Hand-over after the visit to the steering-module supplier

They build steering modules for a large maker of 1/10 electric off-road cars, and need a waterproof, standard-size RC servo: a geared motor unit that turns its shaft to the angle the receiver commands. They expect 200,000 a year. Their customer reopens the price every year, so this is a cheap product, and bought items should have more than one source.

What it must do:
- Stall torque 0.88 N m (9 kgf cm) and 0.22 s per 60°, both at 6 V. Normal driving takes 0.29 N m.
- Travel 90° each way. Free play at the shaft at most 1.5°.
- Supply 4.8 to 6 V, at most 2 A. Command by 50 Hz pulses.
- IP67, and -10 to 50 °C. The cars are driven through puddles and hosed down.
- Mass at most 65 g.
- Returned units are inspected, so the case must open and close again.

What it fits:
- Two brackets carry it by its ears. The body drops through a 41 x 21 mm opening, with a 9 mm wide slot for the lead at the output end. There is 31 mm of depth below the brackets' top face.
- Four screws with rubber bushes, in 4.3 mm holes on 48.5 x 10 mm, open toward the ears' tips.
- The shaft stands on the centre line, 14.25 mm inboard of the nearer pair of holes. Its end must be 16 to 17 mm above the ears' underside.
- Their horn has the 25-tooth, 5.9 mm spline, a hub 4 mm deep and an M3 screw.
- The receiver is 120 mm away along the lead and takes a three-way JR plug.

The linkage has a spring servo saver, so the worst wheel knocks don't reach us in full.

We have the usual means of a small-drives maker: stamping, die casting, plastics and rubber moulding, sintering, lathes and mills, gear cutting, grinding and electronics assembly, with outside heat treatment, plating and catalogue suppliers.

# The design

**What the steering asks of the shaft**

The hard case is a stalled wheel: 0.88 N m, or 44 N at the end of a 20 mm horn. With the horn pointing outward along the case, the nearer ear takes 44 x 54.25 / 48.5 = 49 N. A freshly greased gear train can give more than its rating, so I also check the shaft at 1.14 N m, held against an end stop.

**A motor that fills the width**

The opening is 21 mm wide, so a 20 mm case can hold a motor 17 mm across. A common ferrite motor, 17 x 17 mm, gives 6.5 mN m at stall and 11,000 rpm free, and draws 1.5 A. With 60% efficiency the torque needs 0.88 / (0.0065 x 0.6) = 226:1. The speed allows at most 11,000 / 45.5 = 242:1. I take 225:1.

Lying down, this motor would need a crown or bevel gear, which an ordinary hob can't cut. Standing upright with its pinion up, it needs only spur gears.

**Why four reductions**

The case leaves room for an output wheel of about 17 mm. At module 0.5 that is 32 teeth, or 3.2:1 against a 10-tooth pinion. Three reductions would leave 70:1 to the other two, 8.4:1 each. At module 0.3, the finest I want to cut, that means an 84-tooth wheel 25 mm across, wider than the case. Four reductions fit: 11:49, 10:51, 11:34 and 10:32.

Gears 1 and 3 turn freely on one pin in the middle of the case. Gear 2 turns on a second pin, almost above the motor, where the motor pinion is in the way. A plastic hood therefore covers that pinion and carries the pin, and gear 2 is a cup that turns over the hood. The gears on the pins can rise by 0.2 mm and still pass their neighbours by 0.15 mm.

**Teeth that survive a stall**

The last mesh carries 0.88 / 0.008 = 110 N. With a 4.5 mm face I estimate 175 MPa in the output wheel's tooth roots. Acetal yields at about 65 MPa, so a moulded wheel is out. Half-hard brass yields at about 310 MPa, so it holds even 1.14 N m, which makes 227 MPa. The wheels and the lightly loaded motor pinion are brass. The other pinions are 42CrMo4 steel, since pinion teeth meet more often.

All gear teeth are hobbed. Wheels 1 and 3 are flat, so they are blanked from strip. Wheel 2 and the output gear have hubs and are turned from bar. Each steel pinion has its teeth turned down at one end, and this stub bites into its wheel, with no key or solder.

The pins are hardened 420 stainless, 1.47 mm, held in sockets at both ends. At stall I expect about 900 MPa of bending in the centre pin, two thirds of yield.

**Holding the shaft without growing taller**

Plain bushes would lose about 117 N x 0.15 x 3 mm = 0.05 N m, 6% of the torque. Two 6 x 10 x 2.5 ball bearings avoid that. If the lower one sat under the output wheel, it would have to clear wheel 1, and the shaft's end would rise by about 1 mm, past the 17 mm limit. So it sits in a recess inside the wheel, on a hollow post of the middle case. The upper one sits in the top case. Both seats have crush ribs, which take up moulding tolerance.

A 1.5 mm dowel in the output wheel meets stops in the top case at 95° each way. The stops are sized for 1.4 N m, which is 1.4 / 0.0063 = 222 N.

**Reading the angle**

A sensor on the motor side would miss the gears' play. A 5 kilohm potentiometer lies under the output instead, with its shaft up through the hollow post. An acetal coupler pressed into the output gear springs onto the shaft's blade, so the reading has no play. The potentiometer covers 220°, enough for 190° between the stops.

**Keeping water out**

Sealant would close the joints cheaply, but returned units must open. Each case joint gets a moulded NBR gasket in a 1.0 mm groove, pressed from 1.2 to 0.96 mm. The gaskets run inside the four screws, so the screw holes need no seals. On the shaft, an O-ring of 0.8 mm cord sits in a 0.66 mm gap above the upper bearing, with a PTFE back-up ring under it. A rubber grommet seals the lead and completes the lower joint. NBR stays elastic to about -30 °C, so it suits -10 °C.

**A case in three mouldings**

Aluminium has twice the density of glass-filled nylon and would need machining on its bearing and pin seats. At 200,000 a year moulds pay, so all three parts are PA6-GF30 with 0.55° of draft on their side walls. The middle part holds the motor, potentiometer, board and pins, so the gear centres depend on one moulding, apart from the pins' upper ends and the upper bearing. The top part has the ears, 2.5 mm thick, and the stops. Four 2 x 30 mm screws from below form their thread in the top case.

**Board and lead**

An analog servo chip and four small MOSFETs do the job without firmware. A current limit isn't in the model yet: a comparator must read a 0.03 ohm resistor in the MOSFETs' ground line, which takes 0.045 V of the 6 V at stall. At 1.75 A it will switch the lower two off for a moment, and the motor's current will circle through the upper two instead of coming from the supply. The board lies across the motor's back, soldered straight to its tabs, with a PET disc between. Three thin wires in a slack loop reach the potentiometer. The flat lead leaves at the output end, and no wire crosses a moving joint.

**Building and opening it**

Pinions go into wheels, and the pins into the middle case. From below come the potentiometer, the glued motor, the insulator and the board, which is soldered and tested. From above come gear 1, the lower bearing, gear 2, the output gear and gear 3, then the upper bearing, rings, gasket and top case. The lower gasket, the grommet, which is already on the lead, and the cover follow, then the screws and the label. For inspection, four screws open both joints. The motor is glued and soldered, so it isn't a service part.

**Check against the brief**

- Opening 41 x 21 mm: met, 40.3 x 20.3 at the widest. Lead slot: met, the grommet is 7.2 wide.
- Depth 31 mm: met, 27.8 to the screw heads.
- Shaft end 16 to 17 mm up: met, 16.6. Holes, shaft position, spline and M3 thread: met as given, with 4.4 mm of spline exposed for the 4 mm hub.
- Stall torque 0.88 N m: 0.0065 x 225 x 0.6 = 0.88, with no reserve, and the MOSFETs and resistor take a little off. To be tested; if it falls short, the motor must be stronger.
- 0.22 s per 60°: 0.20 s before gear drag. To be tested.
- 0.29 N m in driving: a third of the stall stress; wear to be tested.
- Travel 90° each way: met by the mechanics, with stops at 95°; the board's scaling is to be tested.
- Free play 1.5°: about 0.6° from the teeth and about 0.6° from pins and bearings. A last mesh 0.05 mm wider adds 0.3°, so the moulding's tolerance must be worked out. To be tested.
- 2 A: met at stall, where the motor draws 1.5 A. When it reverses at speed, its own voltage adds to the supply's across 6 / 1.5 = 4 ohm, and without a limit the peak nears 12 / 4 = 3 A, a miss as the model stands. The board must therefore limit the current to 1.75 A, which is 0.25 A above the stall current and 0.25 A below the 2 A allowed. A common comparator can be 5 mV off, which shifts the limit by 0.005 / 0.03 = 0.17 A. The peak in reversing is to be tested.
- 50 Hz command and supply down to 4.8 V: to be tested; the board's values must be settled against the chip we buy.
- 65 g: met, 58 g.
- IP67 and -10 to 50 °C: to be tested. Hosing down: not shown, as IP67 covers immersion but not jets; the buyer must name a jet test.
- Lead 120 mm: met, about 140 to the three-way JR plug.
- Opening the case: met, with four screws. Its sealing after it is closed again is to be tested.
- Price: not costed; it must be before release. Bearings and dowel are common sizes; second sources for the motor, the servo chip, the potentiometer and the back-up ring are open.

Weak spots still open: the brass flanks bed in and wear, and there is no clutch, so a hard blow that gets past the servo saver can strip teeth. The centre pin yields at about 0.88 x 1.5 = 1.3 N m, so we must ask the buyer what the saver lets through; if it is more, the saver must be softer or we add a clutch. Against a stop at 1.14 N m the lower bearing sees about 170 N, and its static rating is 218 N.

design.py (build123d, millimetres) builds the pieces and their assembly, and ends with product, the parts list, where each made piece names the folder of its shop programs. Its other words: bodies: what moves as one, the first standing still; joins: how the copies of a body hold; joints: a tree, each at 0 in the pose drawn; couples: gears, screws, belts and cables; cables: drawn only; order: each copy with the way it comes from, and how far; show: about six seconds of the product at work; yearly: how many are made in a year; spec: the ratings, loads, sizes and flows of such a product; drives: what moves each axis; tools: tool points with their payload. Part 1 of 2:

FILE: design.py
"""Waterproof standard-size analog RC servo, 9 kgf cm, with four metal gears."""

import math

from build123d import *


# Case outside. Its three parts are drawn at their heights above the floor.
CASE_L, CASE_W, CORNER_R = 40, 20, 1.3  # at the upper seam
DRAFT, INSIDE_R = 0.55, 0.35
BOTTOM_Z, LOWER_SEAM_Z, SHOULDER_Z = 0.9, 6.4, 35.8
UPPER_SEAM_Z = 23.9
BEVEL_IN, BEVEL_H = 1.1, 2.6
SHOULDER_R, SHOULDER_STEP, SHOULDER_INSET, EDGE_R = 0.3, 0.25, 0.45, 0.2
HUMP_Z, HUMP_W, HUMP_X, HUMP_R, HUMP_ROUND_D, HUMP_BLEND_R = 37.7, 17, -13.6, 1.2, 19.4, 4
NOSE_Z, NOSE_D = 37.5, 12
FRAME_Z, FRAME_END_X, PIN_DOME_D = 38.2, -1, 4.2
LABEL_X, LABEL_L, LABEL_W, LABEL_R, LABEL_T, LABEL_PLAY = -7.2, 10.8, 15.2, 0.8, 0.2, 0.1
BOSS_D, BOSS_Z, CROWN_D, CROWN_Z, SHAFT_HOLE_D = 13.2, 39.2, 11.3, 40, 6.3

# Ears: the standard servo mount, four open holes for rubber bushes.
EAR_Z, EAR_T, EAR_SPAN, EAR_W, EAR_R = 27.8, 2.5, 54, 18, 1.6
MOUNT_X, MOUNT_Y, MOUNT_D, MOUNT_SLOT = 48.5, 10, 4.3, 2.6
EAR_RIB_W, EAR_RIB_ROOT, EAR_RIB_TIP, EAR_SLOT_R = 1.2, 1, 0.15, 0.4

# Case screws, thread-forming, from below.
SCREW_X, SCREW_Y, SCREW_D, SCREW_L, SCREW_PITCH = 35.6, 15.6, 2, 30, 0.63
HEAD_D, HEAD_H, HEAD_NOTCH_R = 3.2, 1.5, 1.8
SCREW_CLEAR_D, SCREW_PILOT_D, PILOT_TOP_Z = 2.15, 1.7, 32.3

# Case joints. Each gasket lies in a groove of the middle case, inside the screws, and fills five sixths of it.
# The top case's rim closes the upper groove, the cover's tongue the lower. Insets count from the nominal footprint
UPPER_CORNER, LOWER_CORNER, POST_R = 5.9, 6.1, 2.6
GASKET_SECTION, GASKET_H, GASKET_LAND, GASKET_FITTED, GROOVE_W = 0.8, 1.2, 0.25, 0.96, 1
UPPER_RIM, LOWER_RIM, INNER_LIP = 0.65, 0.5, 0.7
TONGUE_H, SPIGOT_PLAY, LEAD_IN = 0.5, 0.1, 0.3
GEAR_ROOM_INSET, WHEEL_ROOM_D = UPPER_RIM + GROOVE_W - SPIGOT_PLAY, 17.3
BOARD_ROOM_INSET, COVER_ROOM_INSET = LOWER_RIM + GROOVE_W + INNER_LIP, LOWER_RIM + GROOVE_W - SPIGOT_PLAY
LOWER_GROOVE_H = TONGUE_H + GASKET_FITTED

# Gear train: (teeth, module, profile shift, tooth thinning), 225:1 in all, with 0.05 to 0.06 of backlash in each mesh.
# The brass wheels' roots bear at most 175 MPa at stall, and a third of that running
PRESSURE_ANGLE = 20
MOTOR_PINION, WHEEL_1 = (11, 0.3, 0.4, 0.02), (49, 0.3, -0.4, 0.04)
PINION_1, WHEEL_2 = (10, 0.3, 0.4, 0.02), (51, 0.3, -0.4, 0.04)
PINION_2, WHEEL_3 = (11, 0.4, 0.4, 0.02), (34, 0.4, -0.1, 0)
PINION_3, OUTPUT_WHEEL = (10, 0.5, 0.45, 0.01), (32, 0.5, -0.15, 0)
OUTPUT_X, OUTPUT_CENTRES = 10, 10.7  # the shifts widen the last two meshes
CENTRE_X = OUTPUT_X - OUTPUT_CENTRES
END_X = CENTRE_X - (PINION_1[0] + WHEEL_2[0]) * WHEEL_2[1] / 2
MOTOR_X = CENTRE_X - (MOTOR_PINION[0] + WHEEL_1[0]) * WHEEL_1[1] / 2

# Gear stack. Each gear is drawn at its lowest, can rise by END_PLAY, and passes the next by GEAR_GAP
END_PLAY, GEAR_GAP, GEAR_BORE, STUB_PRESS = 0.2, 0.35, 1.5, 0.07
MOTOR_PINION_Z, MOTOR_PINION_L, MOTOR_PINION_BORE = 24.2, 2.2, 1.48  # a reamed press fit on 1.5
GEAR_1_Z, WHEEL_1_T, WHEEL_1_BORE = 24.8, 1, 3
WHEEL_2_T, WHEEL_2_BORE = 1.2, 4.5
CUP_D, CUP_BORE, CUP_ROOF = 10.4, 8, 1.7
WHEEL_3_T, WHEEL_3_BORE, OUTPUT_T = 2.5, 5.5, 4.5
GEAR_2_Z, CUP_H = GEAR_1_Z + WHEEL_1_T + GEAR_GAP, WHEEL_2_T + GEAR_GAP + OUTPUT_T
OUTPUT_Z = PINION_3_Z = GEAR_2_Z + WHEEL_2_T + GEAR_GAP
GEAR_TOP_Z = OUTPUT_Z + OUTPUT_T + GEAR_GAP + WHEEL_3_T
PINION_2_Z = GEAR_2_Z + CUP_H - CUP_ROOF
PINION_1_L, PINION_2_L, PINION_3_L = PINION_3_Z - GEAR_1_Z, GEAR_TOP_Z - PINION_2_Z, GEAR_TOP_Z - PINION_3_Z

# Gear pins, captive between the floors of round sockets, which bear on their whole width
PIN_D, PIN_PRESS, PIN_BOSS_D = 1.47, 0.015, 3.4
SOCKET_D = PIN_D - PIN_PRESS
CENTRE_PIN_Z, CENTRE_PIN_L, END_PIN_Z, END_PIN_L = 22.6, 14.7, 27.8, 9.3

# Output gear. Its end is the standard 25-tooth servo spline, a V serration, with an M3 horn screw.
SPLINE_TEETH, SPLINE_D, SPLINE_ROOT_D, SPLINE_L, SPLINE_TOP_Z, SPLINE_CHAMFER = 25, 5.9, 5.3, 4.8, 44.4, 0.45
SPLINE_TIP_LAND, SPLINE_ROOT_LAND = 0.08, 0.06
HORN_SCREW_D, HORN_THREAD_L, HORN_DRILL_D, HORN_DRILL_L, HORN_MOUTH_D = 3, 6, 2.5, 7.5, 3.6
HORN_POINT_L = 0.3 * HORN_DRILL_D  # the drill's point
TRAVEL, STOP_ANGLE = 90, 95  # each way: what the pulses command, and where the stops stand
COLLAR_D, STOP_PIN_D, STOP_PIN_BORE, STOP_PIN_L, STOP_PIN_R = 6.6, 1.5, 1.48, 7, 6.3
OUTPUT_H = SPLINE_TOP_Z - OUTPUT_Z

# Sensor coupler. Its head is pressed into a pocket of the output gear. Its sleeve stands free
# and springs onto the potentiometer's blade, so that the sensor follows without play
KEY_L, KEY_W, KEY_R, KEY_TOP, KEY_PRESS = 5, 3.5, 1.1, 7.1, 0.08
COUPLER_H, COUPLER_HEAD_H, COUPLER_D, COUPLER_W = 4.2, 1.2, 4.7, 3.1
BLADE_T, BLADE_GRIP, BLADE_ROOM_D = 1.5, 0.08, 3.3
GATE_ROOM_D, GATE_ROOM_H = 3.2, 0.5  # in the pocket's floor, for the gate's vestige on the head's top

# Two output bearings (bore, outside, width), each on crush ribs of the case. The O-ring's gland is
# shut below by a back-up ring, which lies on the upper bearing's inner ring
BEARING, UPPER_BEARING_Z, OUTPUT_PLAY = (6, 10, 2.5), GEAR_TOP_Z + GEAR_GAP, 0.1
RING_WALL, RELIEF_H, RELIEF_D = 0.55, 0.2, 9
POST_PRESS, SEAT_PRESS, CRUSH_RIBS, CRUSH_RIB_W, CRUSH_RIB_H, BEARING_PLAY = 0.1, 0.04, 6, 1.8, 0.12, 0.02
LOWER_SEAT_D, BEARING_TOP_Z = BEARING[1] + BEARING_PLAY, UPPER_BEARING_Z + BEARING[2]
O_RING_CORD, GLAND_D, GLAND_TOP_Z, BACKUP_D, BACKUP_T = 0.8, 7.3, 39.35, 7.2, 0.4

# Inside of the top case
GEAR_ROOM_Z, HUMP_ROOM_Z, HUMP_ROOM_D, HUMP_WALL, BEARING_COLLAR_D, WHEEL_GAP = 34.6, 36.4, 15.8, 1.2, 12.2, 0.3
STOP_T, STOP_CRADLE, CRADLE_R, BUTTRESS_L, BUTTRESS_W = 2.5, 0.45, 0.8, 4.2, 2

# Inside of the middle case
CEILING_Z, DECK_Z, POCKET_Z = 22.4, 24.7, 13
MOTOR_POCKET_D, POCKET_R, PARTITION_T, SENSOR_ROOM_X, LIP_END_X = 17.35, 0.7, 1.1, -2.6, -6.2
HOOD_D, HOOD_FLAT, HOOD_ROOF_Z, HOOD_Z = 7.2, 1.45, 26.8, 27.9
WELL_D, WELL_Z, THRUST_PAD_D = 15.4, 24.5, 3.2
POST_FOOT_D, POST_HOLE_D, POST_RIB_T, POST_RIB_L, POST_RIB_H = 6.6, 3.1, 1.2, 5.5, 2.5
MOTOR_HOLE_D, POST_TOP_Z = 5.1, OUTPUT_Z + BEARING[2] - 0.1
PEG_Y, PEG_D, PEG_H = 6, 1.55, 1.2  # clocks the motor by a hole in its face
POT_FRAME_T, POT_PLAY, POT_BOSS_W, POT_SCREW_Y, POT_PILOT_D = 1, 0.2, 3.6, 6.4, 1.2

# Bought motor and potentiometer
MOTOR_D, MOTOR_L, MOTOR_SHAFT_D, MOTOR_BOSS_D, MOTOR_BOSS_H, MOTOR_FACE_HOLE_D = 17, 17, 1.5, 5, 1.5, 1.6
MAGNET_BORE, ARMATURE_D, ARMATURE_L, COMMUTATOR_D, MOTOR_END_T = 12, 11.4, 10.5, 3.5, 1.5
TAB_Y, EARTH_TAB_X, TAB_W, TAB_T, TAB_L = 6.1, -4.3, 1.2, 0.3, 1.8
POT_W, POT_H, POT_SHAFT_D, POT_BLADE_Z, POT_TOP_Z = 9.5, 4.5, 3, 30.2, 32.8
POT_EAR_W, POT_EAR_T = 2.4, 0.6
POT_Z, UNIT_PLAY = CEILING_Z - POT_PLAY, 0.05
POT_SEAT_H = CEILING_Z - POT_Z + POT_H - POT_EAR_T
POT_LUG_X, POT_LUG_PITCH, POT_LUG_L = -3.5, 2.5, 2
POT_SCREW_D, POT_SCREW_L, POT_SCREW_PITCH, POT_HEAD_D, POT_HEAD_H = 1.4, 4, 0.45, 2.3, 0.9

# Board, parts toward the cover. It lies on an insulating disc on the motor's back and on two seats of the
# middle case, whose keys enter notches in its edges; it is soldered to the motor as it lies
BOARD_X0, BOARD_X1, BOARD_W, BOARD_T, BOARD_CORNERS = -16, 17, 16.4, 0.8, (4.6, 4.1)
INSULATOR_D, INSULATOR_T = 16.6, 0.2
BOARD_Z = CEILING_Z - MOTOR_L - INSULATOR_T
SEAT_X, SEAT_Y, SEAT_T, BOARD_NOTCH_L, BOARD_NOTCH_DEPTH = 6, 6.9, 1.2, 2, 0.6
BOARD_BOSS_HOLE_D, TAB_HOLE_D, WIRE_HOLE_D = 5.2, 1.6, 0.8
SENSOR_PADS, SENSOR_LOOP_X = [(11.8, y) for y in (2.6, 4.4, 6.2)], 1.5
CAPACITOR_AT, CAPACITOR_PITCH, CAPACITOR_HOLE_D = (10.9, -5), 2, 0.8
LEAD_PAD_X, LEAD_PAD_PITCH, LEAD_HOLE_D = 14.8, 1.7, 0.9
LEAD_PADS = [(LEAD_PAD_X, side * LEAD_PAD_PITCH) for side in (1, 0, -1)]

# Inside of the cover. Its rests stand just clear of board and motor, and keep them from dropping
FLOOR_T, REST_X, REST_Y, REST_T, REST_GAP, MOTOR_REST_L = 1.2, 10.5, 7.3, 1, 0.2, 4

# Lead, grommet and plug. The plug is the JR servo plug, three ways at 2.54.
WIRE_D, SENSOR_WIRE_D = 1.3, 0.7
LEAD_Z = BOARD_Z - BOARD_T - WIRE_D / 2
NOTCH_W, NOTCH_Z, GROMMET_SQUEEZE, LEAD_GRIP = 5.8, 2.5, 0.2, 0.1
FLANGE_W, FLANGE_T, FLANGE_Z, SLEEVE_L = 7.2, 0.8, 2.15, 2.6
PLUG_L, PLUG_W, PLUG_T, PLUG_PITCH, PLUG_GRIP_L, PLUG_NOSE_W = 14, 7.9, 2.7, 2.54, 4.7, 7.5
WINDOW_X, WINDOW_L, LATCH_L, CAVITY_W, CAVITY_H = 3.4, 2, 2.8, 1.9, 1.7
PLUG_AT, PLUG_HEADING, PLUG_ROLL = (11.2, -48.6), 188, -46

UP = (Align.CENTER, Align.CENTER, Align.MIN)
DOWN = (Align.CENTER, Align.CENTER, Align.MAX)
SLOPE = math.tan(math.radians(DRAFT))


def level(z):
    return Plane.XY.offset(z)


def swell(z):
    """How far the drafted side walls stand outside the nominal footprint at height z."""
    return (UPPER_SEAM_Z - z) * SLOPE


def case_outline(z, grow):
    with BuildSketch(level(z)) as outline:
        RectangleRounded(CASE_L + 2 * grow, CASE_W + 2 * grow, CORNER_R + grow)
    return outline.sketch


def seal_outline(z, inset, corner=UPPER_CORNER):
    """The footprint with its corners cut clear of the screw posts, moved in by inset."""
    with BuildSketch(level(z)) as outline:
        Rectangle(CASE_L - 2 * inset, CASE_W - 2 * inset)
        chamfer(outline.vertices(), corner - inset * (2 - math.sqrt(2)))
        fillet(outline.vertices(), POST_R - inset)
    return outline.sketch


def lower_outline(z, inset):
    """The same for the lower joint, which runs round the motor in a half circle."""
    with BuildSketch(level(z)) as outline:
        add(seal_outline(0, inset, LOWER_CORNER))
        with Locations((MOTOR_X, 0)):
            Rectangle(CASE_L, CASE_W, align=(Align.MAX, Align.CENTER), mode=Mode.SUBTRACT)
            Circle(CASE_W / 2 - inset)
    return outline.sketch


def band(outline, z, inset, width):
    with BuildSketch(level(z)) as ring:
        add(outline(0, inset))
        add(outline(0, inset + width), mode=Mode.SUBTRACT)
    return ring.sketch


def drafted(plan, height, end_r=0):
    """The plan drawn up (or down) by height, narrowing by the draft, with the far end's edges rounded."""
    with BuildPart() as prism:
        extrude(plan, amount=abs(height), dir=(0, 0, math.copysign(1, height)))
        walls = prism.faces().filter_by(Plane.XY, reverse=True)
        draft(walls, level(plan.bounding_box().min.Z), math.copysign(DRAFT, height))
        if end_r:
            fillet(prism.faces().sort_by(Axis.Z)[-1 if height > 0 else 0].edges(), end_r)
    return prism.part


def tip_d(gear):
    teeth, module, shift, _ = gear
    return module * (teeth + 2 + 2 * shift)


def gear_outline(gear):
    """Involute teeth, the first on +x."""
    # The fillet that the hob leaves in each root is not drawn
    teeth, module, shift, thinning = gear
    alpha = math.radians(PRESSURE_ANGLE)
    pitch_r, tip_r = teeth * module / 2, tip_d(gear) / 2
    base_r, root_r = pitch_r * math.cos(alpha), tip_r - 2.25 * module
    thickness = module * (math.pi / 2 + 2 * shift * math.tan(alpha)) - thinning

    def flank(r, centre, side):
        roll = math.acos(min(base_r / r, 1))
        half = thickness / (2 * pitch_r) + (math.tan(alpha) - alpha) - (math.tan(roll) - roll)
        return r * math.cos(centre + side * half), r * math.sin(centre + side * half)

    start_r = max(base_r, root_r)
    radii = (start_r, (start_r + tip_r) / 2, tip_r)
    with BuildLine() as tooth:
        for side in (-1, 1):
            ThreePointArc(*(flank(r, 0, side) for r in radii))
            if root_r < start_r:
                Line(flank(root_r, 0, side), flank(start_r, 0, side))
        RadiusArc(flank(tip_r, 0, -1), flank(tip_r, 0, 1), -tip_r)
        RadiusArc(flank(root_r, 0, 1), flank(root_r, 2 * math.pi / teeth, -1), -root_r)
    with BuildSketch() as outline:
        make_face([place * edge for place in PolarLocations(0, teeth) for edge in tooth.edges()])
    return outline.sketch


def half_section(points):
    """A closed (radius, z) outline to revolve about z."""
    with BuildSketch(Plane.XZ) as section:
        Polygon(*points, align=None)
    return section.sketch


def top_edges(part):
    return part.faces().sort_by(Axis.Z)[-1].outer_wire().edges()


def bore(d, depth, lead=LEAD_IN):
    """The room of a round hole with its lead-in, from its mouth at z = 0 upward."""
    with BuildPart() as room:
        revolve(half_section([(0, 0), (d / 2 + lead, 0), (d / 2, lead), (d / 2, depth), (0, depth)]), Axis.Z)
    return room.part


def press_lead(length):
    """Lead-in of a press fit; a short one keeps most of its length."""
    return min(LEAD_IN, length / 5)


def make_top_case():
    ear_top, ear_grow = EAR_Z + EAR_T, (EAR_Z - UPPER_SEAM_Z) * SLOPE
    wall_top = SHOULDER_Z - SHOULDER_STEP
    hump_foot = wall_top - SHOULDER_R - 0.1
    shoulder = BEARING_TOP_Z + OUTPUT_PLAY
    with BuildPart() as case:
        # Shell, parted at the ears' underside
        add(drafted(case_outline(EAR_Z, ear_grow), wall_top - EAR_Z))
        fillet(top_edges(case), SHOULDER_R)
        extrude(case_outline(wall_top, ear_grow - SHOULDER_INSET), amount=SHOULDER_STEP)
        add(drafted(case_outline(EAR_Z, ear_grow), UPPER_SEAM_Z - EAR_Z))

        # Hump over the gears, with its nose, label frame and the dome over the centre pin
        with BuildSketch(level(hump_foot)):
            with Locations((END_X, 0)):
                Circle(NOSE_D / 2)
        extrude(amount=NOSE_Z - hump_foot)
        fillet(top_edges(case), EDGE_R)
        with BuildSketch(level(hump_foot)) as plan:
            with Locations(((FRAME_END_X - HUMP_R + OUTPUT_X) / 2, 0)):
                Rectangle(OUTPUT_X - FRAME_END_X + HUMP_R, HUMP_W)
            with Locations((OUTPUT_X, 0)):
                Circle(HUMP_ROUND_D / 2)
            fillet(plan.vertices().filter_by_position(Axis.X, 0, OUTPUT_X), HUMP_BLEND_R)
        extrude(amount=HUMP_Z - hump_foot)
        fillet(top_edges(case), EDGE_R)
        with BuildPart() as frame:
            with BuildSketch(level(hump_foot)) as plan:
                with Locations(((HUMP_X + FRAME_END_X) / 2, 0)):
                    Rectangle(FRAME_END_X - HUMP_X, HUMP_W)
                fillet(plan.vertices().group_by(Axis.X)[0], HUMP_R)
                with Locations((CENTRE_X, 0)):
                    Circle(PIN_DOME_D / 2)
            extrude(amount=FRAME_Z - hump_foot)
            fillet(top_edges(frame), EDGE_R)
        with BuildSketch(level(FRAME_Z)):
            with Locations((LABEL_X, 0)):
                RectangleRounded(LABEL_L + 2 * LABEL_PLAY, LABEL_W + 2 * LABEL_PLAY, LABEL_R + LABEL_PLAY)
        extrude(amount=-LABEL_T, mode=Mode.SUBTRACT)

        # Stepped boss round the output
        for d, foot, top in ((BOSS_D, HUMP_Z, BOSS_Z), (CROWN_D, BOSS_Z, CROWN_Z)):
            with Locations((OUTPUT_X, 0, foot)):
                Cylinder(d / 2, top - foot, align=UP)
            fillet(top_edges(case), EDGE_R)

        # Ears with open holes and a rib
        with BuildPart() as ears:
            with BuildSketch(level(EAR_Z)) as plan:
                RectangleRounded(EAR_SPAN, EAR_W, EAR_R)
                with GridLocations(MOUNT_X, MOUNT_Y, 2, 2):
                    Circle(MOUNT_D / 2, mode=Mode.SUBTRACT)
                with GridLocations(EAR_SPAN, MOUNT_Y, 2, 2):
                    Rectangle(EAR_SPAN - MOUNT_X, MOUNT_SLOT, mode=Mode.SUBTRACT)
                tips = plan.vertices().group_by(Axis.X)
                fillet([v for v in tips[0] + tips[-1] if abs(v.Y) < MOUNT_Y / 2 + MOUNT_D / 2], EAR_SLOT_R)
            extrude(amount=EAR_T)
            chamfer(top_edges(ears), 0.1)
        with BuildSketch(Plane.XZ):
            root, tip = CASE_L / 2 - 0.5, EAR_SPAN / 2 - 0.2
            Polygon((root, ear_top), (tip, ear_top), (tip, ear_top + EAR_RIB_TIP), (root, ear_top + EAR_RIB_ROOT), align=None)
            mirror(about=Plane.YZ)
        extrude(amount=EAR_RIB_W / 2, both=True)

        # Gear room, scalloped round the output wheel and the third wheel
        with BuildSketch(level(UPPER_SEAM_Z), mode=Mode.PRIVATE) as room:
            add(seal_outline(0, GEAR_ROOM_INSET))
            with Locations((OUTPUT_X, 0)):
                Circle(WHEEL_ROOM_D / 2)
            fillet(room.vertices().filter_by_position(Axis.X, OUTPUT_X - POST_R, OUTPUT_X + POST_R), POST_R)
        add(drafted(room.sketch, GEAR_ROOM_Z - UPPER_SEAM_Z, INSIDE_R), mode=Mode.SUBTRACT)
        with BuildSketch(level(GEAR_ROOM_Z - INSIDE_R)):
            with Locations(((HUMP_X + HUMP_WALL + OUTPUT_X) / 2, 0)):
                RectangleRounded(OUTPUT_X - HUMP_X - HUMP_WALL, HUMP_W - 2 * HUMP_WALL, HUMP_R / 2)
            for x, r in ((OUTPUT_X, HUMP_ROOM_D / 2), (CENTRE_X, tip_d(WHEEL_3) / 2 + WHEEL_GAP), (END_X, NOSE_D / 2 - HUMP_WALL)):
                with Locations((x, 0)):
                    Circle(r)
        extrude(amount=HUMP_ROOM_Z - GEAR_ROOM_Z + INSIDE_R, mode=Mode.SUBTRACT)

        # Buttressed stops beyond the travel, each with a cradle for the output gear's pin; they bear 1.4 N m
        pin_x, pin_y = OUTPUT_X + STOP_PIN_R * math.cos(math.radians(STOP_ANGLE)), STOP_PIN_R * math.sin(math.radians(STOP_ANGLE))
        floor_x, stop_y, stop_z = pin_x - STOP_PIN_D / 2, pin_y - BUTTRESS_W / 2, OUTPUT_Z + OUTPUT_T + GEAR_GAP
        stop_l = CASE_W / 2 - HUMP_WALL + INSIDE_R - stop_y
        for side in (-1, 1):
            with BuildSketch(level(HUMP_ROOM_Z), mode=Mode.PRIVATE) as stop:
                for length, width, y in ((STOP_T, stop_l, stop_y + stop_l / 2), (BUTTRESS_L, BUTTRESS_W, pin_y)):
                    with Locations((floor_x + STOP_CRADLE, side * y)):
                        Rectangle(length, width, align=(Align.MAX, Align.CENTER))
            add(drafted(stop.sketch, stop_z - HUMP_ROOM_Z))
            with Locations((floor_x + CRADLE_R, side * pin_y, stop_z)):
                Cylinder(CRADLE_R, UPPER_BEARING_Z - stop_z, align=UP, mode=Mode.SUBTRACT)

        # Bearing seat with crush ribs, O-ring gland with a 30 degree lead-in, and shaft hole
        seat_r = (BEARING[1] - SEAT_PRESS) / 2
        with Locations((OUTPUT_X, 0, UPPER_BEARING_Z)):
            Cylinder(BEARING_COLLAR_D / 2, HUMP_ROOM_Z - UPPER_BEARING_Z, align=UP)
            add(bore(2 * seat_r, shoulder - UPPER_BEARING_Z), mode=Mode.SUBTRACT)
        with BuildSketch(level(UPPER_BEARING_Z)):
            with Locations((OUTPUT_X, 0)):
                Circle(seat_r + CRUSH_RIB_H)
                with PolarLocations(seat_r, CRUSH_RIBS):
                    Rectangle(CRUSH_RIB_W, CRUSH_RIB_W, mode=Mode.SUBTRACT)
                Circle(seat_r)
        extrude(amount=shoulder - UPPER_BEARING_Z, mode=Mode.SUBTRACT)
        with Locations((OUTPUT_X, 0, shoulder)):
            Cone(GLAND_D / 2 + LEAD_IN * math.tan(math.radians(30)), GLAND_D / 2, LEAD_IN, align=UP, mode=Mode.SUBTRACT)
            for d, top in ((GLAND_D, GLAND_TOP_Z), (SHAFT_HOLE_D, CROWN_Z)):
                Cylinder(d / 2, top - shoulder, align=UP, mode=Mode.SUBTRACT)

        # Sockets for the gear pins
        foot = GEAR_TOP_Z + END_PLAY
        for x, pin_top in ((CENTRE_X, CENTRE_PIN_Z + CENTRE_PIN_L), (END_X, END_PIN_Z + END_PIN_L)):
            with Locations((x, 0, foot)):
                Cylinder(PIN_BOSS_D / 2, HUMP_ROOM_Z - foot, align=UP)
                add(bore(SOCKET_D, pin_top + END_PLAY - foot), mode=Mode.SUBTRACT)

        # Pilot holes for the case screws
        with Locations((0, 0, UPPER_SEAM_Z)):
            with GridLocations(SCREW_X, SCREW_Y, 2, 2):
                Cylinder(SCREW_PILOT_D / 2, PILOT_TOP_Z - UPPER_SEAM_Z, align=UP, mode=Mode.SUBTRACT)
                Cone(SCREW_CLEAR_D / 2, SCREW_PILOT_D / 2, SCREW_PITCH, align=UP, mode=Mode.SUBTRACT)
    return case.part


def make_middle_case():
    groove_top, waist = LOWER_SEAM_Z + LOWER_GROOVE_H, (LOWER_SEAM_Z + UPPER_SEAM_Z) / 2
    with BuildPart() as case:
        # Walls, the gear deck, which is the top case's spigot, and the upper gasket's groove round it
        add(drafted(case_outline(LOWER_SEAM_Z, swell(LOWER_SEAM_Z)), UPPER_SEAM_Z - LOWER_SEAM_Z))
        extrude(seal_outline(UPPER_SEAM_Z, UPPER_RIM + GROOVE_W), amount=DECK_Z - UPPER_SEAM_Z)
        chamfer(top_edges(case), LEAD_IN)
        extrude(band(seal_outline, UPPER_SEAM_Z, UPPER_RIM, GROOVE_W), amount=-GASKET_FITTED, mode=Mode.SUBTRACT)

        # Lower gasket's groove. Its inner lip ends at the motor, whose can is the inner wall from there on.
        extrude(lower_outline(LOWER_SEAM_Z, LOWER_RIM), amount=LOWER_GROOVE_H, mode=Mode.SUBTRACT)
        chamfer(case.faces().sort_by(Axis.Z)[0].inner_wires()[0].edges(), LEAD_IN / 2)
        with BuildSketch(level(LOWER_SEAM_Z)):
            add(lower_outline(0, LOWER_RIM + GROOVE_W))
            with Locations((LIP_END_X, 0)):
                Rectangle(CASE_L, CASE_W, align=(Align.MAX, Align.CENTER), mode=Mode.SUBTRACT)
        extrude(amount=LOWER_GROOVE_H)

        # Board room, round motor pocket, and sensor room, whose partition thickens under the centre pin
        add(drafted(lower_outline(LOWER_SEAM_Z, BOARD_ROOM_INSET), POCKET_Z - LOWER_SEAM_Z), mode=Mode.SUBTRACT)
        with BuildSketch(level(groove_top), mode=Mode.PRIVATE) as pocket:
            with Locations((MOTOR_X, 0)):
                Circle(MOTOR_POCKET_D / 2)
        add(drafted(pocket.sketch, CEILING_Z - groove_top, POCKET_R), mode=Mode.SUBTRACT)
        with BuildPart(mode=Mode.SUBTRACT):
            with Locations((MOTOR_X, 0, POCKET_Z)):
                add(bore(MOTOR_D, 2 * LEAD_IN, LEAD_IN + SPIGOT_PLAY))
            split(bisect_by=Plane.YZ.offset(MOTOR_X + MOTOR_D / 4))
        with BuildSketch(level(POCKET_Z), mode=Mode.PRIVATE) as room:
            add(lower_outline(0, BOARD_ROOM_INSET + (POCKET_Z - LOWER_SEAM_Z) * SLOPE))
            with Locations((SENSOR_ROOM_X, 0)):
                Rectangle(CASE_L, CASE_W, align=(Align.MAX, Align.CENTER), mode=Mode.SUBTRACT)
            for x, r in ((MOTOR_X, MOTOR_POCKET_D / 2 + PARTITION_T), (CENTRE_X, PIN_BOSS_D / 2)):
                with Locations((x, 0)):
                    Circle(r, mode=Mode.SUBTRACT)
            fillet(room.vertices().filter_by_position(Axis.X, SENSOR_ROOM_X - 0.1, SENSOR_ROOM_X + 0.1), 0.5)
        add(drafted(room.sketch, CEILING_Z - POCKET_Z, INSIDE_R), mode=Mode.SUBTRACT)

        # Peg that clocks the motor
        with Locations((MOTOR_X, PEG_Y, CEILING_Z)):
            add(pin(PEG_D, 2 * PEG_H, LEAD_IN).moved(Pos(Z=-PEG_H)))

        # Two ribs down the long walls end in the board's seats, each with a key for its notch
        key_y, rib_y = BOARD_W / 2 - BOARD_NOTCH_DEPTH + SPIGOT_PLAY, CASE_W / 2 - LOWER_RIM - GROOVE_W - SPIGOT_PLAY
        rise = (CEILING_Z - BOARD_Z) * SLOPE
        with BuildPart() as seats:
            with BuildSketch(level(CEILING_Z), mode=Mode.PRIVATE) as rib:
                with Locations((SEAT_X, (SEAT_Y + rib_y) / 2)):
                    Rectangle(SEAT_T + 2 * rise, rib_y - SEAT_Y + 2 * rise)
            add(drafted(rib.sketch, BOARD_Z - CEILING_Z))
            with BuildSketch(Plane.YZ.offset(SEAT_X)):
                foot = BOARD_Z - BOARD_T
                Polygon((key_y, BOARD_Z), (key_y, foot + LEAD_IN), (key_y + LEAD_IN, foot), (rib_y, foot), (rib_y, BOARD_Z), align=None)
            extrude(amount=SEAT_T / 2, both=True)
            mirror(about=Plane.XZ)

        # Square pocket and screw bosses for the potentiometer, which bears on its ears alone
        with BuildSketch(level(CEILING_Z), mode=Mode.PRIVATE) as frame:
            with Locations((OUTPUT_X, 0)):
                RectangleRounded(*[POT_W + POT_PLAY + 2 * POT_FRAME_T] * 2, POT_FRAME_T)
                Rectangle(POT_BOSS_W, CASE_W - BOARD_ROOM_INSET)
        add(drafted(frame.sketch, -POT_SEAT_H))
        with BuildSketch(level(CEILING_Z - POT_SEAT_H)):
            with Locations((OUTPUT_X, 0)):
                RectangleRounded(*[POT_W + POT_PLAY + 2 * POT_SEAT_H * SLOPE] * 2, 0.4)
        extrude(amount=POT_SEAT_H, taper=DRAFT, mode=Mode.SUBTRACT)
        chamfer(case.edges(Select.LAST).group_by(Axis.Z)[0], LEAD_IN)
        with Locations((OUTPUT_X, 0, CEILING_Z - POT_SEAT_H)):
            with GridLocations(0, 2 * POT_SCREW_Y, 1, 2):
                Cylinder(POT_PILOT_D / 2, POT_SCREW_L, align=UP, mode=Mode.SUBTRACT)

        # Hood over the motor pinion, which carries the end pin; its flat lets gear 1 pass from above
        for d, foot, top in ((HOOD_D, DECK_Z, HOOD_Z), (PIN_BOSS_D, HOOD_Z, PINION_2_Z)):
            with BuildSketch(level(foot), mode=Mode.PRIVATE) as plan:
                with Locations((END_X, 0)):
                    Circle(d / 2)
                with Locations((END_X + HOOD_FLAT - (foot - DECK_Z) * SLOPE, 0)):
                    Rectangle(d, d, align=(Align.MIN, Align.CENTER), mode=Mode.SUBTRACT)
            add(drafted(plan.sketch, top - foot))
        with Locations((MOTOR_X, 0, CEILING_Z)):
            add(bore(MOTOR_HOLE_D, HOOD_ROOF_Z - CEILING_Z), mode=Mode.SUBTRACT)

        # Well and thrust pad of gear 1, and the seats of both pins
        with Locations((CENTRE_X, 0, WELL_Z)):
            Cylinder(WELL_D / 2, DECK_Z - WELL_Z, align=UP, mode=Mode.SUBTRACT)
            Cylinder(THRUST_PAD_D / 2, GEAR_1_Z - WELL_Z, align=UP)
        for x, mouth, floor in ((CENTRE_X, GEAR_1_Z, CENTRE_PIN_Z), (END_X, PINION_2_Z, END_PIN_Z)):
            with Locations((x, 0, mouth)):
                add(bore(SOCKET_D, mouth - floor), rotation=(180, 0, 0), mode=Mode.SUBTRACT)

        # Braced post for the lower bearing. Flats on its seat leave crush ribs between them; one runs on down past gear 1.
        seat_r = (BEARING[0] + POST_PRESS) / 2
        with BuildPart() as post:
            with Locations((OUTPUT_X, 0, DECK_Z)):
                Cone(POST_FOOT_D / 2 + (OUTPUT_Z - DECK_Z) * SLOPE, POST_FOOT_D / 2, OUTPUT_Z - DECK_Z, align=UP)
                with PolarLocations(0, 3, -90, 270):
                    Box(POST_RIB_L, POST_RIB_T, POST_RIB_H, align=(Align.MIN, Align.CENTER, Align.MIN))
            with Locations((OUTPUT_X, 0, OUTPUT_Z)):
                Cylinder(seat_r, POST_TOP_Z - OUTPUT_Z, align=UP)
                chamfer(top_edges(post), LEAD_IN)
                with PolarLocations(seat_r - CRUSH_RIB_H, CRUSH_RIBS):
                    Box(seat_r, seat_r, BEARING[2], align=(Align.MIN, Align.CENTER, Align.MIN), mode=Mode.SUBTRACT)
            split(bisect_by=Plane.YZ.offset(OUTPUT_X - seat_r + CRUSH_RIB_H))

        # The post's bore centres the potentiometer's shaft
        with Locations((OUTPUT_X, 0, CEILING_Z)):
            height = POST_TOP_Z - CEILING_Z
            mouth_r = POST_HOLE_D / 2 + height * SLOPE
            Cone(mouth_r, POST_HOLE_D / 2, height, align=UP, mode=Mode.SUBTRACT)
            Cone(mouth_r + LEAD_IN, mouth_r - LEAD_IN, 2 * LEAD_IN, align=UP, mode=Mode.SUBTRACT)

        # Screw holes, cored from both ends
        with Locations((0, 0, waist)):
            with GridLocations(SCREW_X, SCREW_Y, 2, 2):
                r, height = SCREW_CLEAR_D / 2, waist - LOWER_SEAM_Z
                Cone(r, r + height * SLOPE, height, align=UP, mode=Mode.SUBTRACT)
                Cone(r + height * SLOPE, r, height, align=DOWN, mode=Mode.SUBTRACT)
    return case.part


def notch_section():
    """The grommet's notch in the cover's end wall"""
    top = LOWER_SEAM_Z + TONGUE_H
    lean = (top - NOTCH_Z) * SLOPE
    with BuildSketch(Plane.YZ.offset(CASE_L / 2)) as notch:
        Polygon((-NOTCH_W / 2, NOTCH_Z), (NOTCH_W / 2, NOTCH_Z), (NOTCH_W / 2 + lean, top), (-NOTCH_W / 2 - lean, top), align=None)
        fillet(notch.vertices().group_by(Axis.Y)[0], 1)
    return notch.sketch


def make_bottom_cover():
    floor, tongue_top, bevel_top = BOTTOM_Z + FLOOR_T, LOWER_SEAM_Z + TONGUE_H, BOTTOM_Z + BEVEL_H
    with BuildPart() as cover:
        add(drafted(case_outline(LOWER_SEAM_Z, swell(LOWER_SEAM_Z)), bevel_top - LOWER_SEAM_Z))
        extrude(lower_outline(LOWER_SEAM_Z, LOWER_RIM + SPIGOT_PLAY), amount=TONGUE_H)
        chamfer(top_edges(cover), LEAD_IN / 2)

        # Bevel all round, and corner notches for the screw heads
        extrude(cover.faces().sort_by(Axis.Z)[0], amount=BEVEL_H, taper=math.degrees(math.atan(BEVEL_IN / BEVEL_H)))
        with BuildSketch(level(BOTTOM_Z)):
            with GridLocations(SCREW_X + 2 * HEAD_NOTCH_R, SCREW_Y + 2 * HEAD_NOTCH_R, 2, 2):
                RectangleRounded(4 * HEAD_NOTCH_R, 4 * HEAD_NOTCH_R, HEAD_NOTCH_R)
        extrude(amount=HEAD_H - BOTTOM_Z, mode=Mode.SUBTRACT)
        with Locations((0, 0, HEAD_H)):
            with GridLocations(SCREW_X, SCREW_Y, 2, 2):
                r, height = SCREW_CLEAR_D / 2, LOWER_SEAM_Z - HEAD_H
                Cone(r, r + height * SLOPE, height, align=UP, mode=Mode.SUBTRACT)

        # Room, two rests for the board and one for the motor, and the grommet's notch
        add(drafted(lower_outline(tongue_top, COVER_ROOM_INSET), floor - tongue_top, INSIDE_R), mode=Mode.SUBTRACT)
        with BuildSketch(level(floor)):
            rest_l = CASE_W / 2 - FLOOR_T - REST_Y
            with Locations((REST_X, 0)):
                with GridLocations(0, 2 * REST_Y + rest_l, 1, 2):
                    Rectangle(REST_T, rest_l)
        extrude(amount=BOARD_Z - BOARD_T - REST_GAP - floor)
        with Locations((MOTOR_X, 0, floor)):
            Box(REST_T, MOTOR_REST_L, CEILING_Z - MOTOR_L - MOTOR_BOSS_H - 2 * REST_GAP - floor, align=UP)
        extrude(notch_section(), amount=2, both=True, mode=Mode.SUBTRACT)
    return cover.part


def gasket(outline, rim):
    """An eight-sided cord along the middle of its groove, drawn free; the case squeezes it by a fifth."""
    with BuildPart() as part:
        extrude(band(outline, 0, rim + (GROOVE_W - GASKET_SECTION) / 2, GASKET_SECTION), amount=GASKET_H / 2, both=True)
        chamfer(part.edges().filter_by(Plane.XY), (GASKET_SECTION - GASKET_LAND) / 2)
    return part.part


def make_upper_gasket():
    return gasket(seal_outline, UPPER_RIM)


def make_lower_gasket():
    return gasket(lower_outline, LOWER_RIM)


def lead_section():
    """The way through the grommet, tight on the three wires and on the webs that bond them."""
    with BuildSketch(Plane.YZ) as lead:
        Rectangle(2 * WIRE_D, WIRE_D / 2 - LEAD_GRIP)
        with GridLocations(WIRE_D, 0, 3, 1):
            Circle((WIRE_D - LEAD_GRIP) / 2)
    return lead.sketch


def make_grommet():
    """Drawn free; the case squeezes its neck all round. The lead runs along x through its origin, on the nominal end wall."""
    inside, outside = -COVER_ROOM_INSET - SPIGOT_PLAY, swell(LOWER_SEAM_Z)
    neck_w, neck_top = NOTCH_W + 2 * GROMMET_SQUEEZE, LOWER_SEAM_Z + GROMMET_SQUEEZE
    with BuildPart() as grommet:
        # Neck in the notch, which its round corners lead it into, between two flanges
        for x0, x1, width, low, high in ((inside, outside, neck_w, NOTCH_Z - GROMMET_SQUEEZE, neck_top),
                                         (inside - FLANGE_T, inside, FLANGE_W, FLANGE_Z, LOWER_SEAM_Z),
                                         (outside, outside + FLANGE_T, FLANGE_W, FLANGE_Z, LOWER_SEAM_Z)):
            with BuildSketch(Plane.YZ.offset(x0)) as section:
                with Locations((0, high - LEAD_Z)):
                    Rectangle(width, high - low, align=(Align.CENTER, Align.MAX))
                fillet(section.vertices().group_by(Axis.Y)[0], 1)
            extrude(amount=x1 - x0)
        # Land that carries the cover's tongue across the notch
        with Locations((inside, 0, neck_top - LEAD_Z)):
            Box(-inside - LOWER_RIM, neck_w, TONGUE_H, align=(Align.MIN, Align.CENTER, Align.MIN))
        # Bend sleeve and the way for three wires
        with BuildSketch(Plane.YZ.offset(outside + FLANGE_T)):
            RectangleRounded(3 * WIRE_D + 2.2, WIRE_D + 2.2, 1.4)
        extrude(amount=SLEEVE_L, taper=6)
        extrude(lead_section(), amount=2 * SLEEVE_L, both=True, mode=Mode.SUBTRACT)
    return grommet.part


def make_label():
    with BuildPart() as label:
        with BuildSketch():
            RectangleRounded(LABEL_L, LABEL_W, LABEL_R)
        extrude(amount=LABEL_T)
    return label.part


def pinion_profile(gear, length, wheel_bore, stub_l):
    """Outside of a pinion's blank, from the stub end at z = 0: the stub's teeth bite into the wheel."""
    stub_r, tip_r, lead = (wheel_bore + STUB_PRESS) / 2, tip_d(gear) / 2, press_lead(stub_l)
    return [(stub_r - lead, 0), (stub_r, lead), (stub_r, stub_l), (tip_r, stub_l), (tip_r, length)]


def pinion(gear, length, wheel_bore, stub_l):
    with BuildPart() as part:
        extrude(gear_outline(gear), amount=length)
        outside = pinion_profile(gear, length, wheel_bore, stub_l)[:3]
        revolve(half_section([*outside, (tip_d(gear), stub_l), (tip_d(gear), 0)]), Axis.Z, mode=Mode.SUBTRACT)
        with Locations(Location(), Pos(Z=length) * Rot(X=180)):
            add(bore(GEAR_BORE, length), mode=Mode.SUBTRACT)
    return part.part


def flat_wheel(gear, thickness, bore_d):
    with BuildPart() as part:
        extrude(gear_outline(gear), amount=thickness)
        with Locations((0, 0, thickness)):
            add(bore(bore_d, thickness, press_lead(thickness)), rotation=(180, 0, 0), mode=Mode.SUBTRACT)
    return part.part


def make_motor_pinion():
    return flat_wheel(MOTOR_PINION, MOTOR_PINION_L, MOTOR_PINION_BORE)


def make_first_pinion():
    return pinion(PINION_1, PINION_1_L, WHEEL_1_BORE, WHEEL_1_T)


def make_first_wheel():
    return flat_wheel(WHEEL_1, WHEEL_1_T, WHEEL_1_BORE)


def make_second_pinion():
    return pinion(PINION_2, PINION_2_L, WHEEL_2_BORE, CUP_ROOF)


def make_second_wheel():
    """A toothed rim on a cup, which covers the deck's hood."""
    with BuildPart() as wheel:
        extrude(gear_outline(WHEEL_2), amount=WHEEL_2_T)
        Cylinder(CUP_D / 2, CUP_H, align=UP)
        chamfer(top_edges(wheel), LEAD_IN)
        Cylinder(CUP_BORE / 2, CUP_H - CUP_ROOF, align=UP, mode=Mode.SUBTRACT)
        with Locations((0, 0, CUP_H)):
            add(bore(WHEEL_2_BORE, CUP_H), rotation=(180, 0, 0), mode=Mode.SUBTRACT)
    return wheel.part


def make_third_pinion():
    return pinion(PINION_3, PINION_3_L, WHEEL_3_BORE, WHEEL_3_T)


def make_third_wheel():
    return flat_wheel(WHEEL_3, WHEEL_3_T, WHEEL_3_BORE)


def shaft_profile():
    """Outside of the output shaft, from the wheel's face to the spline's end."""
    journal_r, seat, spline = (BEARING[0] - BEARING_PLAY) / 2, UPPER_BEARING_Z - OUTPUT_Z, OUTPUT_H - SPLINE_L
    return [(COLLAR_D / 2, OUTPUT_T), (COLLAR_D / 2, seat), (journal_r, seat), (journal_r, spline - LEAD_IN), (SPLINE_D / 2, spline),
            (SPLINE_D / 2, OUTPUT_H - SPLINE_CHAMFER), (SPLINE_D / 2 - SPLINE_CHAMFER, OUTPUT_H)]


def make_output_gear():
    with BuildPart() as gear:
        extrude(gear_outline(OUTPUT_WHEEL), amount=OUTPUT_T)
        revolve(half_section([(0, OUTPUT_T), *shaft_profile(), (0, OUTPUT_H)]), Axis.Z)

        # V grooves of the 25-tooth servo spline, and the M3 thread for the horn's screw
        with BuildSketch(level(OUTPUT_H)):
            depth, mouth = (SPLINE_D - SPLINE_ROOT_D) / 2, math.pi * SPLINE_D / SPLINE_TEETH - SPLINE_TIP_LAND
            with PolarLocations(SPLINE_ROOT_D / 2, SPLINE_TEETH):
                Polygon((0, SPLINE_ROOT_LAND / 2), (0, -SPLINE_ROOT_LAND / 2), (depth, -mouth / 2), (2 * depth, 0), (depth, mouth / 2), align=None)
        extrude(amount=-SPLINE_L, mode=Mode.SUBTRACT)
        with Locations((0, 0, OUTPUT_H)):
            Cylinder(HORN_SCREW_D / 2, HORN_THREAD_L, align=DOWN, mode=Mode.SUBTRACT)
            Cylinder(HORN_DRILL_D / 2, HORN_DRILL_L, align=DOWN, mode=Mode.SUBTRACT)
            Cone(0, HORN_MOUTH_D / 2, HORN_MOUTH_D / 2, align=DOWN, mode=Mode.SUBTRACT)
        with Locations((0, 0, OUTPUT_H - HORN_DRILL_L)):
            Cone(0, HORN_DRILL_D / 2, HORN_POINT_L, align=DOWN, mode=Mode.SUBTRACT)

        # Seat of the lower bearing, pocket for the sensor coupler, hole for the stop pin
        add(bore(LOWER_SEAT_D, BEARING[2]), mode=Mode.SUBTRACT)
        Cylinder(RELIEF_D / 2, BEARING[2] + RELIEF_H, align=UP, mode=Mode.SUBTRACT)
        with BuildSketch():
            RectangleRounded(KEY_L, KEY_W, KEY_R)
        extrude(amount=KEY_TOP, mode=Mode.SUBTRACT)
        Cylinder(GATE_ROOM_D / 2, KEY_TOP + GATE_ROOM_H, align=UP, mode=Mode.SUBTRACT)
        with Locations((STOP_PIN_R, 0)):
            Cylinder(STOP_PIN_BORE / 2, OUTPUT_T, align=UP, mode=Mode.SUBTRACT)
    return gear.part


def make_sensor_coupler():
    """The head lies above z = 0; the sleeve hangs below, open toward the potentiometer."""
    sleeve_h = COUPLER_H - COUPLER_HEAD_H
    with BuildPart() as coupler:
        with BuildSketch():
            RectangleRounded(KEY_L + KEY_PRESS, KEY_W + KEY_PRESS, KEY_R + KEY_PRESS / 2)
        extrude(amount=COUPLER_HEAD_H)
        chamfer(top_edges(coupler), LEAD_IN)
        for d, width, mode in ((COUPLER_D, COUPLER_W, Mode.ADD), (BLADE_ROOM_D, BLADE_T - BLADE_GRIP, Mode.SUBTRACT)):
            with BuildSketch():
                Circle(d / 2)
                Rectangle(d, width, mode=Mode.INTERSECT)
            extrude(amount=-sleeve_h, mode=mode)
        chamfer(coupler.faces().sort_by(Axis.Z)[0].inner_wires()[0].edges(), LEAD_IN)
    return coupler.part


def pin(d, length, edge=None):
    with BuildPart() as part:
        Cylinder(d / 2, length, align=UP)
        chamfer(part.edges().filter_by(GeomType.CIRCLE), edge or d / 10)
    return part.part


def make_centre_pin():
    return pin(PIN_D, CENTRE_PIN_L)


def make_end_pin():
    return pin(PIN_D, END_PIN_L)


def make_stop_pin():
    return pin(STOP_PIN_D, STOP_PIN_L)


def board_outline():
    """Corners of the board, cut back at the screw posts and notched for the seats' keys."""
    y, (c0, c1), notch, depth = BOARD_W / 2, BOARD_CORNERS, BOARD_NOTCH_L / 2, BOARD_NOTCH_DEPTH
    half = [(BOARD_X1, y - c1), (BOARD_X1 - c1, y),
            (SEAT_X + notch + depth, y), (SEAT_X + notch, y - depth), (SEAT_X - notch, y - depth), (SEAT_X - notch - depth, y),
            (BOARD_X0 + c0, y), (BOARD_X0, y - c0)]
    return half + [(x, -y) for x, y in reversed(half)]


MOTOR_TABS = [(0, TAB_Y), (0, -TAB_Y), (EARTH_TAB_X, 0)]  # two terminals, and the can's earth


def make_board():
    """The bare board. It is fitted upside down, so its y is the product's -y."""
    x, y = CAPACITOR_AT
    with BuildPart() as board:
        with BuildSketch():
            Polygon(*board_outline(), align=None)
            with Locations((MOTOR_X, 0)):
                Circle(BOARD_BOSS_HOLE_D / 2, mode=Mode.SUBTRACT)
                with Locations(*MOTOR_TABS):
                    Circle(TAB_HOLE_D / 2, mode=Mode.SUBTRACT)
            with Locations(*[(px, -py) for px, py in SENSOR_PADS]):
                Circle(WIRE_HOLE_D / 2, mode=Mode.SUBTRACT)
            with Locations(*LEAD_PADS):
                Circle(LEAD_HOLE_D / 2, mode=Mode.SUBTRACT)
            with Locations((x, -y), (x + CAPACITOR_PITCH, -y)):
                Circle(CAPACITOR_HOLE_D / 2, mode=Mode.SUBTRACT)
        extrude(amount=BOARD_T)
    return board.part


def make_insulator():
    """A disc of film between the earthed can and the board's copper, slit for the motor's tabs."""
    with BuildPart() as disc:
        with BuildSketch():
            Circle(INSULATOR_D / 2)
            Circle(BOARD_BOSS_HOLE_D / 2, mode=Mode.SUBTRACT)
            with Locations(*MOTOR_TABS):
                SlotCenterToCenter(TAB_W, 2 * TAB_T, mode=Mode.SUBTRACT)
        extrude(amount=INSULATOR_T)
    return disc.part


def make_motor():
    """Can, bearing bosses, solder tabs and the locating hole in its front face, which is z = 0."""
    with BuildPart() as motor:
        Cylinder(MOTOR_D / 2, MOTOR_L, align=DOWN)
        fillet(top_edges(motor), 0.8)
        Cylinder(MOTOR_BOSS_D / 2, MOTOR_BOSS_H, align=UP)
        chamfer(top_edges(motor), 0.3)
        with Locations((0, PEG_Y)):
            Cylinder(MOTOR_FACE_HOLE_D / 2, MOTOR_END_T, align=DOWN, mode=Mode.SUBTRACT)
        with Locations((0, 0, -MOTOR_L)):
            Cylinder(MOTOR_BOSS_D / 2, MOTOR_BOSS_H, align=DOWN)
            fillet(motor.edges().sort_by(Axis.Z)[0], 0.6)
            with Locations(*MOTOR_TABS):
                Box(TAB_W, TAB_T, TAB_L, align=DOWN)
        with Locations((0, 0, -MOTOR_L)):
            Cylinder(MOTOR_SHAFT_D / 2 + 0.02, MOTOR_L + MOTOR_BOSS_H, align=UP, mode=Mode.SUBTRACT)
        with Locations((0, 0, -MOTOR_END_T)):
            Cylinder(MAGNET_BORE / 2, MOTOR_L - 2 * MOTOR_END_T, align=DOWN, mode=Mode.SUBTRACT)
    return motor.part

def make_rotor():
    """Shaft, three-pole armature and commutator, in the motor's coordinates."""
    with BuildPart() as rotor:
        with Locations((0, 0, UNIT_PLAY - MOTOR_L)):
            add(pin(MOTOR_SHAFT_D, MOTOR_L - UNIT_PLAY + MOTOR_PINION_Z + MOTOR_PINION_L - CEILING_Z))
        with Locations((0, 0, -MOTOR_END_T - UNIT_PLAY)):
            Cylinder(COMMUTATOR_D / 2, MOTOR_L - 2 * (MOTOR_END_T + UNIT_PLAY), align=DOWN)
        with BuildSketch(level(-MOTOR_END_T - 0.5)):
            Circle(ARMATURE_D / 2)
            with PolarLocations(ARMATURE_D / 2, 3):
                Rectangle(ARMATURE_D / 2, 1, mode=Mode.SUBTRACT)
        extrude(amount=-ARMATURE_L)
    return rotor.part


def make_potentiometer():
    """Body, two mounting ears and three lugs; the face toward the deck is z = 0."""
    with BuildPart() as body:
        with BuildSketch():
            RectangleRounded(POT_W, POT_W, 0.6)
        extrude(amount=-POT_H)
        with BuildSketch(level(-POT_H)):
            SlotCenterToCenter(2 * POT_SCREW_Y, POT_EAR_W, rotation=90)
            with GridLocations(0, 2 * POT_SCREW_Y, 1, 2):
                Circle(POT_SCREW_D / 2 + 0.1, mode=Mode.SUBTRACT)
        extrude(amount=POT_EAR_T)
        Cylinder(POT_SHAFT_D / 2 + 0.02, POT_H - 1, align=DOWN, mode=Mode.SUBTRACT)
        with Locations((POT_LUG_X, 0, -POT_H)):
            with GridLocations(0, POT_LUG_PITCH, 1, 3):
                Box(TAB_T, TAB_W, POT_LUG_L, align=DOWN)
    return body.part


def make_potentiometer_shaft():
    foot, blade, top = 1 + UNIT_PLAY - POT_H, POT_BLADE_Z - POT_Z, POT_TOP_Z - POT_Z
    with BuildPart() as shaft:
        with Locations((0, 0, foot)):
            Cylinder(POT_SHAFT_D / 2, top - foot, align=UP)
        with Locations((0, 0, blade)):
            with GridLocations(0, BLADE_T + POT_SHAFT_D, 1, 2):
                Box(POT_SHAFT_D, POT_SHAFT_D, top - blade, align=UP, mode=Mode.SUBTRACT)
        chamfer(top_edges(shaft), 0.3)
    return shaft.part


def bearing_ring(outer):
    # The inner ring, or the outer one with the balls and cage as one solid
    inside, outside, width = BEARING
    split_r = inside / 2 + RING_WALL
    with BuildPart() as ring:
        Cylinder(outside / 2 if outer else split_r, width, align=UP)
        Cylinder(split_r + 0.03 if outer else inside / 2, width, align=UP, mode=Mode.SUBTRACT)
        chamfer(ring.edges().filter_by(GeomType.CIRCLE).group_by(SortBy.RADIUS)[-1 if outer else 0], 0.1)
        if outer:
            with BuildSketch(level(0), level(width)):
                Circle(outside / 2 - RING_WALL)
            extrude(amount=0.15, both=True, mode=Mode.SUBTRACT)
    return ring.part


def make_upper_inner_ring():
    return bearing_ring(False)


def make_upper_outer_ring():
    return bearing_ring(True)


def make_lower_inner_ring():
    return bearing_ring(False)


def make_lower_outer_ring():
    return bearing_ring(True)


def make_backup_ring():
    with BuildPart() as ring:
        Cylinder(BACKUP_D / 2, BACKUP_T, align=UP)
        Cylinder(BEARING[0] / 2, BACKUP_T, align=UP, mode=Mode.SUBTRACT)
    return ring.part


def make_shaft_seal():
    with BuildPart() as seal:
        Torus((BEARING[0] + O_RING_CORD) / 2, O_RING_CORD / 2)
    return seal.part


def screw(d, length, head_d, head_h):
    """Pan head with a cross recess; the shank points to -z."""
    with BuildPart() as part:
        Cylinder(head_d / 2, head_h, align=UP)
        fillet(top_edges(part), 0.55 * head_h)
        Cylinder(d / 2, length, align=DOWN)
        chamfer(part.edges().sort_by(Axis.Z)[0], d / 5)
        with BuildSketch(Plane.XZ, Plane.YZ):
            Polygon((-0.2, 0.3), (0.2, 0.3), (d / 2, head_h), (-d / 2, head_h), align=None)
        extrude(amount=0.22, both=True, mode=Mode.SUBTRACT)
    return part.part


def make_case_screw():
    return screw(SCREW_D, SCREW_L, HEAD_D, HEAD_H)


def make_sensor_screw():
    return screw(POT_SCREW_D, POT_SCREW_L, POT_HEAD_D, POT_HEAD_H)


def make_plug():
    """The wires enter at the origin; the nose points to +x and the latch windows to +z."""
    rear = (Align.MIN, Align.CENTER, Align.CENTER)
    window = PLUG_L - WINDOW_X - WINDOW_L
    with BuildPart() as plug:
        Box(PLUG_L, PLUG_NOSE_W, PLUG_T, align=rear)
        chamfer(plug.edges().filter_by(Axis.X).group_by(Axis.Z)[0], 0.5)  # keys it in the receiver
        chamfer(plug.faces().sort_by(Axis.X)[-1].edges(), 0.15)
        Box(PLUG_GRIP_L, PLUG_W, PLUG_T, align=rear)
        with GridLocations(0, PLUG_PITCH, 1, 3):
            Box(PLUG_L - 1, CAVITY_W, CAVITY_H, align=rear, mode=Mode.SUBTRACT)
            Box(PLUG_L, 0.9, 0.9, align=rear, mode=Mode.SUBTRACT)
        with BuildSketch():
            with GridLocations(0, PLUG_PITCH, 1, 3):
                with Locations((window + (WINDOW_L - LATCH_L) / 2, 0)):
                    Rectangle(WINDOW_L + LATCH_L, CAVITY_W)
                with Locations((window - LATCH_L / 2, 0)):
                    Rectangle(LATCH_L, CAVITY_W - 0.5, mode=Mode.SUBTRACT)
        extrude(amount=PLUG_T, mode=Mode.SUBTRACT)
        with BuildSketch(Plane.XZ):
            Polygon((window - 1.5, CAVITY_H / 2), (window, CAVITY_H / 2 - 0.4), (window, CAVITY_H / 2), align=None)
        barb = extrude(amount=CAVITY_W / 2 - 0.25, both=True, mode=Mode.PRIVATE)
        with GridLocations(0, PLUG_PITCH, 1, 3):
            add(barb)
    return plug.part


def make_contact():
    """Crimp barrel, waist and the box that takes a 0.64 square pin."""
    rear = (Align.MIN, Align.CENTER, Align.CENTER)
    box, width, height = PLUG_L - WINDOW_X - WINDOW_L + 0.03, CAVITY_W - 0.06, CAVITY_H - 0.06
    with BuildPart() as contact:
        with Locations((1, 0, 0)):
            Box(4.5, width, height, align=rear)
            fillet(contact.edges().filter_by(Axis.X), 0.5)
            Box(box - 1, width - 0.5, 0.7, align=rear)
            Cylinder(WIRE_D / 2, 2, rotation=(0, 90, 0), align=UP, mode=Mode.SUBTRACT)
        with Locations((box, 0, 0)):
            Box(PLUG_L - 1.03 - box, width, height, align=rear)
        with Locations((box + 0.5, 0, 0)):
            Box(PLUG_L, 0.64, 0.64, align=rear, mode=Mode.SUBTRACT)
    return contact.part


def ribbon(at, heading, roll, climb=0):
    """A place on the flat lead: x runs along it, y across it toward the signal wire."""
    return Pos(*at) * Rot(Z=heading) * Rot(Y=-climb) * Rot(X=roll)


PLUG_Z = (PLUG_W * math.sin(math.radians(-PLUG_ROLL)) + PLUG_T * math.cos(math.radians(PLUG_ROLL))) / 2
PLUG_PLACE = ribbon((*PLUG_AT, PLUG_Z), PLUG_HEADING, PLUG_ROLL)

# The lead's way from the board to the plug: (place, heading, roll, climb, wire pitch).
LEAD_WAY = [
    ((LEAD_PAD_X, 0, LEAD_Z), 0, 0, 0, LEAD_PAD_PITCH),
    ((17.7, 0, LEAD_Z), 0, 0, 0, WIRE_D),
    ((23.6, 0, LEAD_Z), 0, 0, 0, WIRE_D),
    ((31, 0, 4.5), 0, 55, 9, WIRE_D),
    ((42, 0, 6.4), 0, 65, 7, WIRE_D),
    ((58, 0, 7.6), -4, 65, 1, WIRE_D),
    ((74, -14, 7), -85, 15, -2, WIRE_D),
    ((64, -35, 6), -145, -35, -2, WIRE_D),
    ((45, -44.2, 5), -166, -60, -1, WIRE_D),
    ((29, -47.6, 4.4), -174, -55, -2, WIRE_D),
]


def lead_wire(side, colour):
    stations = [(ribbon(at, heading, roll, climb), pitch) for at, heading, roll, climb, pitch in LEAD_WAY]
    stations += [(PLUG_PLACE * Pos(X=-8), WIRE_D), (PLUG_PLACE, PLUG_PITCH), (PLUG_PLACE * Pos(X=3), PLUG_PITCH)]
    return {"d": WIRE_D, "finish": f"{colour} plastic",
            "through": [["case", list((place * Pos(Y=side * pitch)).position), list(place.x_axis.direction)] for place, pitch in stations]}


def sensor_wire(k, colour):
    """From its lug to its pad, in a loop that lets the board be soldered outside the case."""
    (pad_x, pad_y), lug_y, lug_z = SENSOR_PADS[k], (k - 1) * POT_LUG_PITCH, POT_Z - POT_H - POT_LUG_L
    drop, loop_y = lug_z - BOARD_Z, (lug_y + pad_y) / 2
    way = [([OUTPUT_X + POT_LUG_X, lug_y, lug_z], [0, 0, -1]),
           ([SENSOR_LOOP_X + drop / 4, lug_y, lug_z - drop / 4], [-1, 0, 0]),
           ([SENSOR_LOOP_X, loop_y, lug_z - drop / 2], [0, 1, -1]),
           ([SENSOR_LOOP_X + drop / 4, pad_y, BOARD_Z + drop / 4], [1, 0, 0]),
           ([pad_x - drop / 4, pad_y, BOARD_Z + drop / 4], [1, 0, 0]),
           ([pad_x, pad_y, BOARD_Z], [0, 0, -1])]
    return {"d": SENSOR_WIRE_D, "finish": f"{colour} plastic", "through": [["case", *station] for station in way]}


if __name__ == "__main__":
    contact, case_screw, sensor_screw = make_contact(), make_case_screw(), make_sensor_screw()
    flip = Rot(X=180)
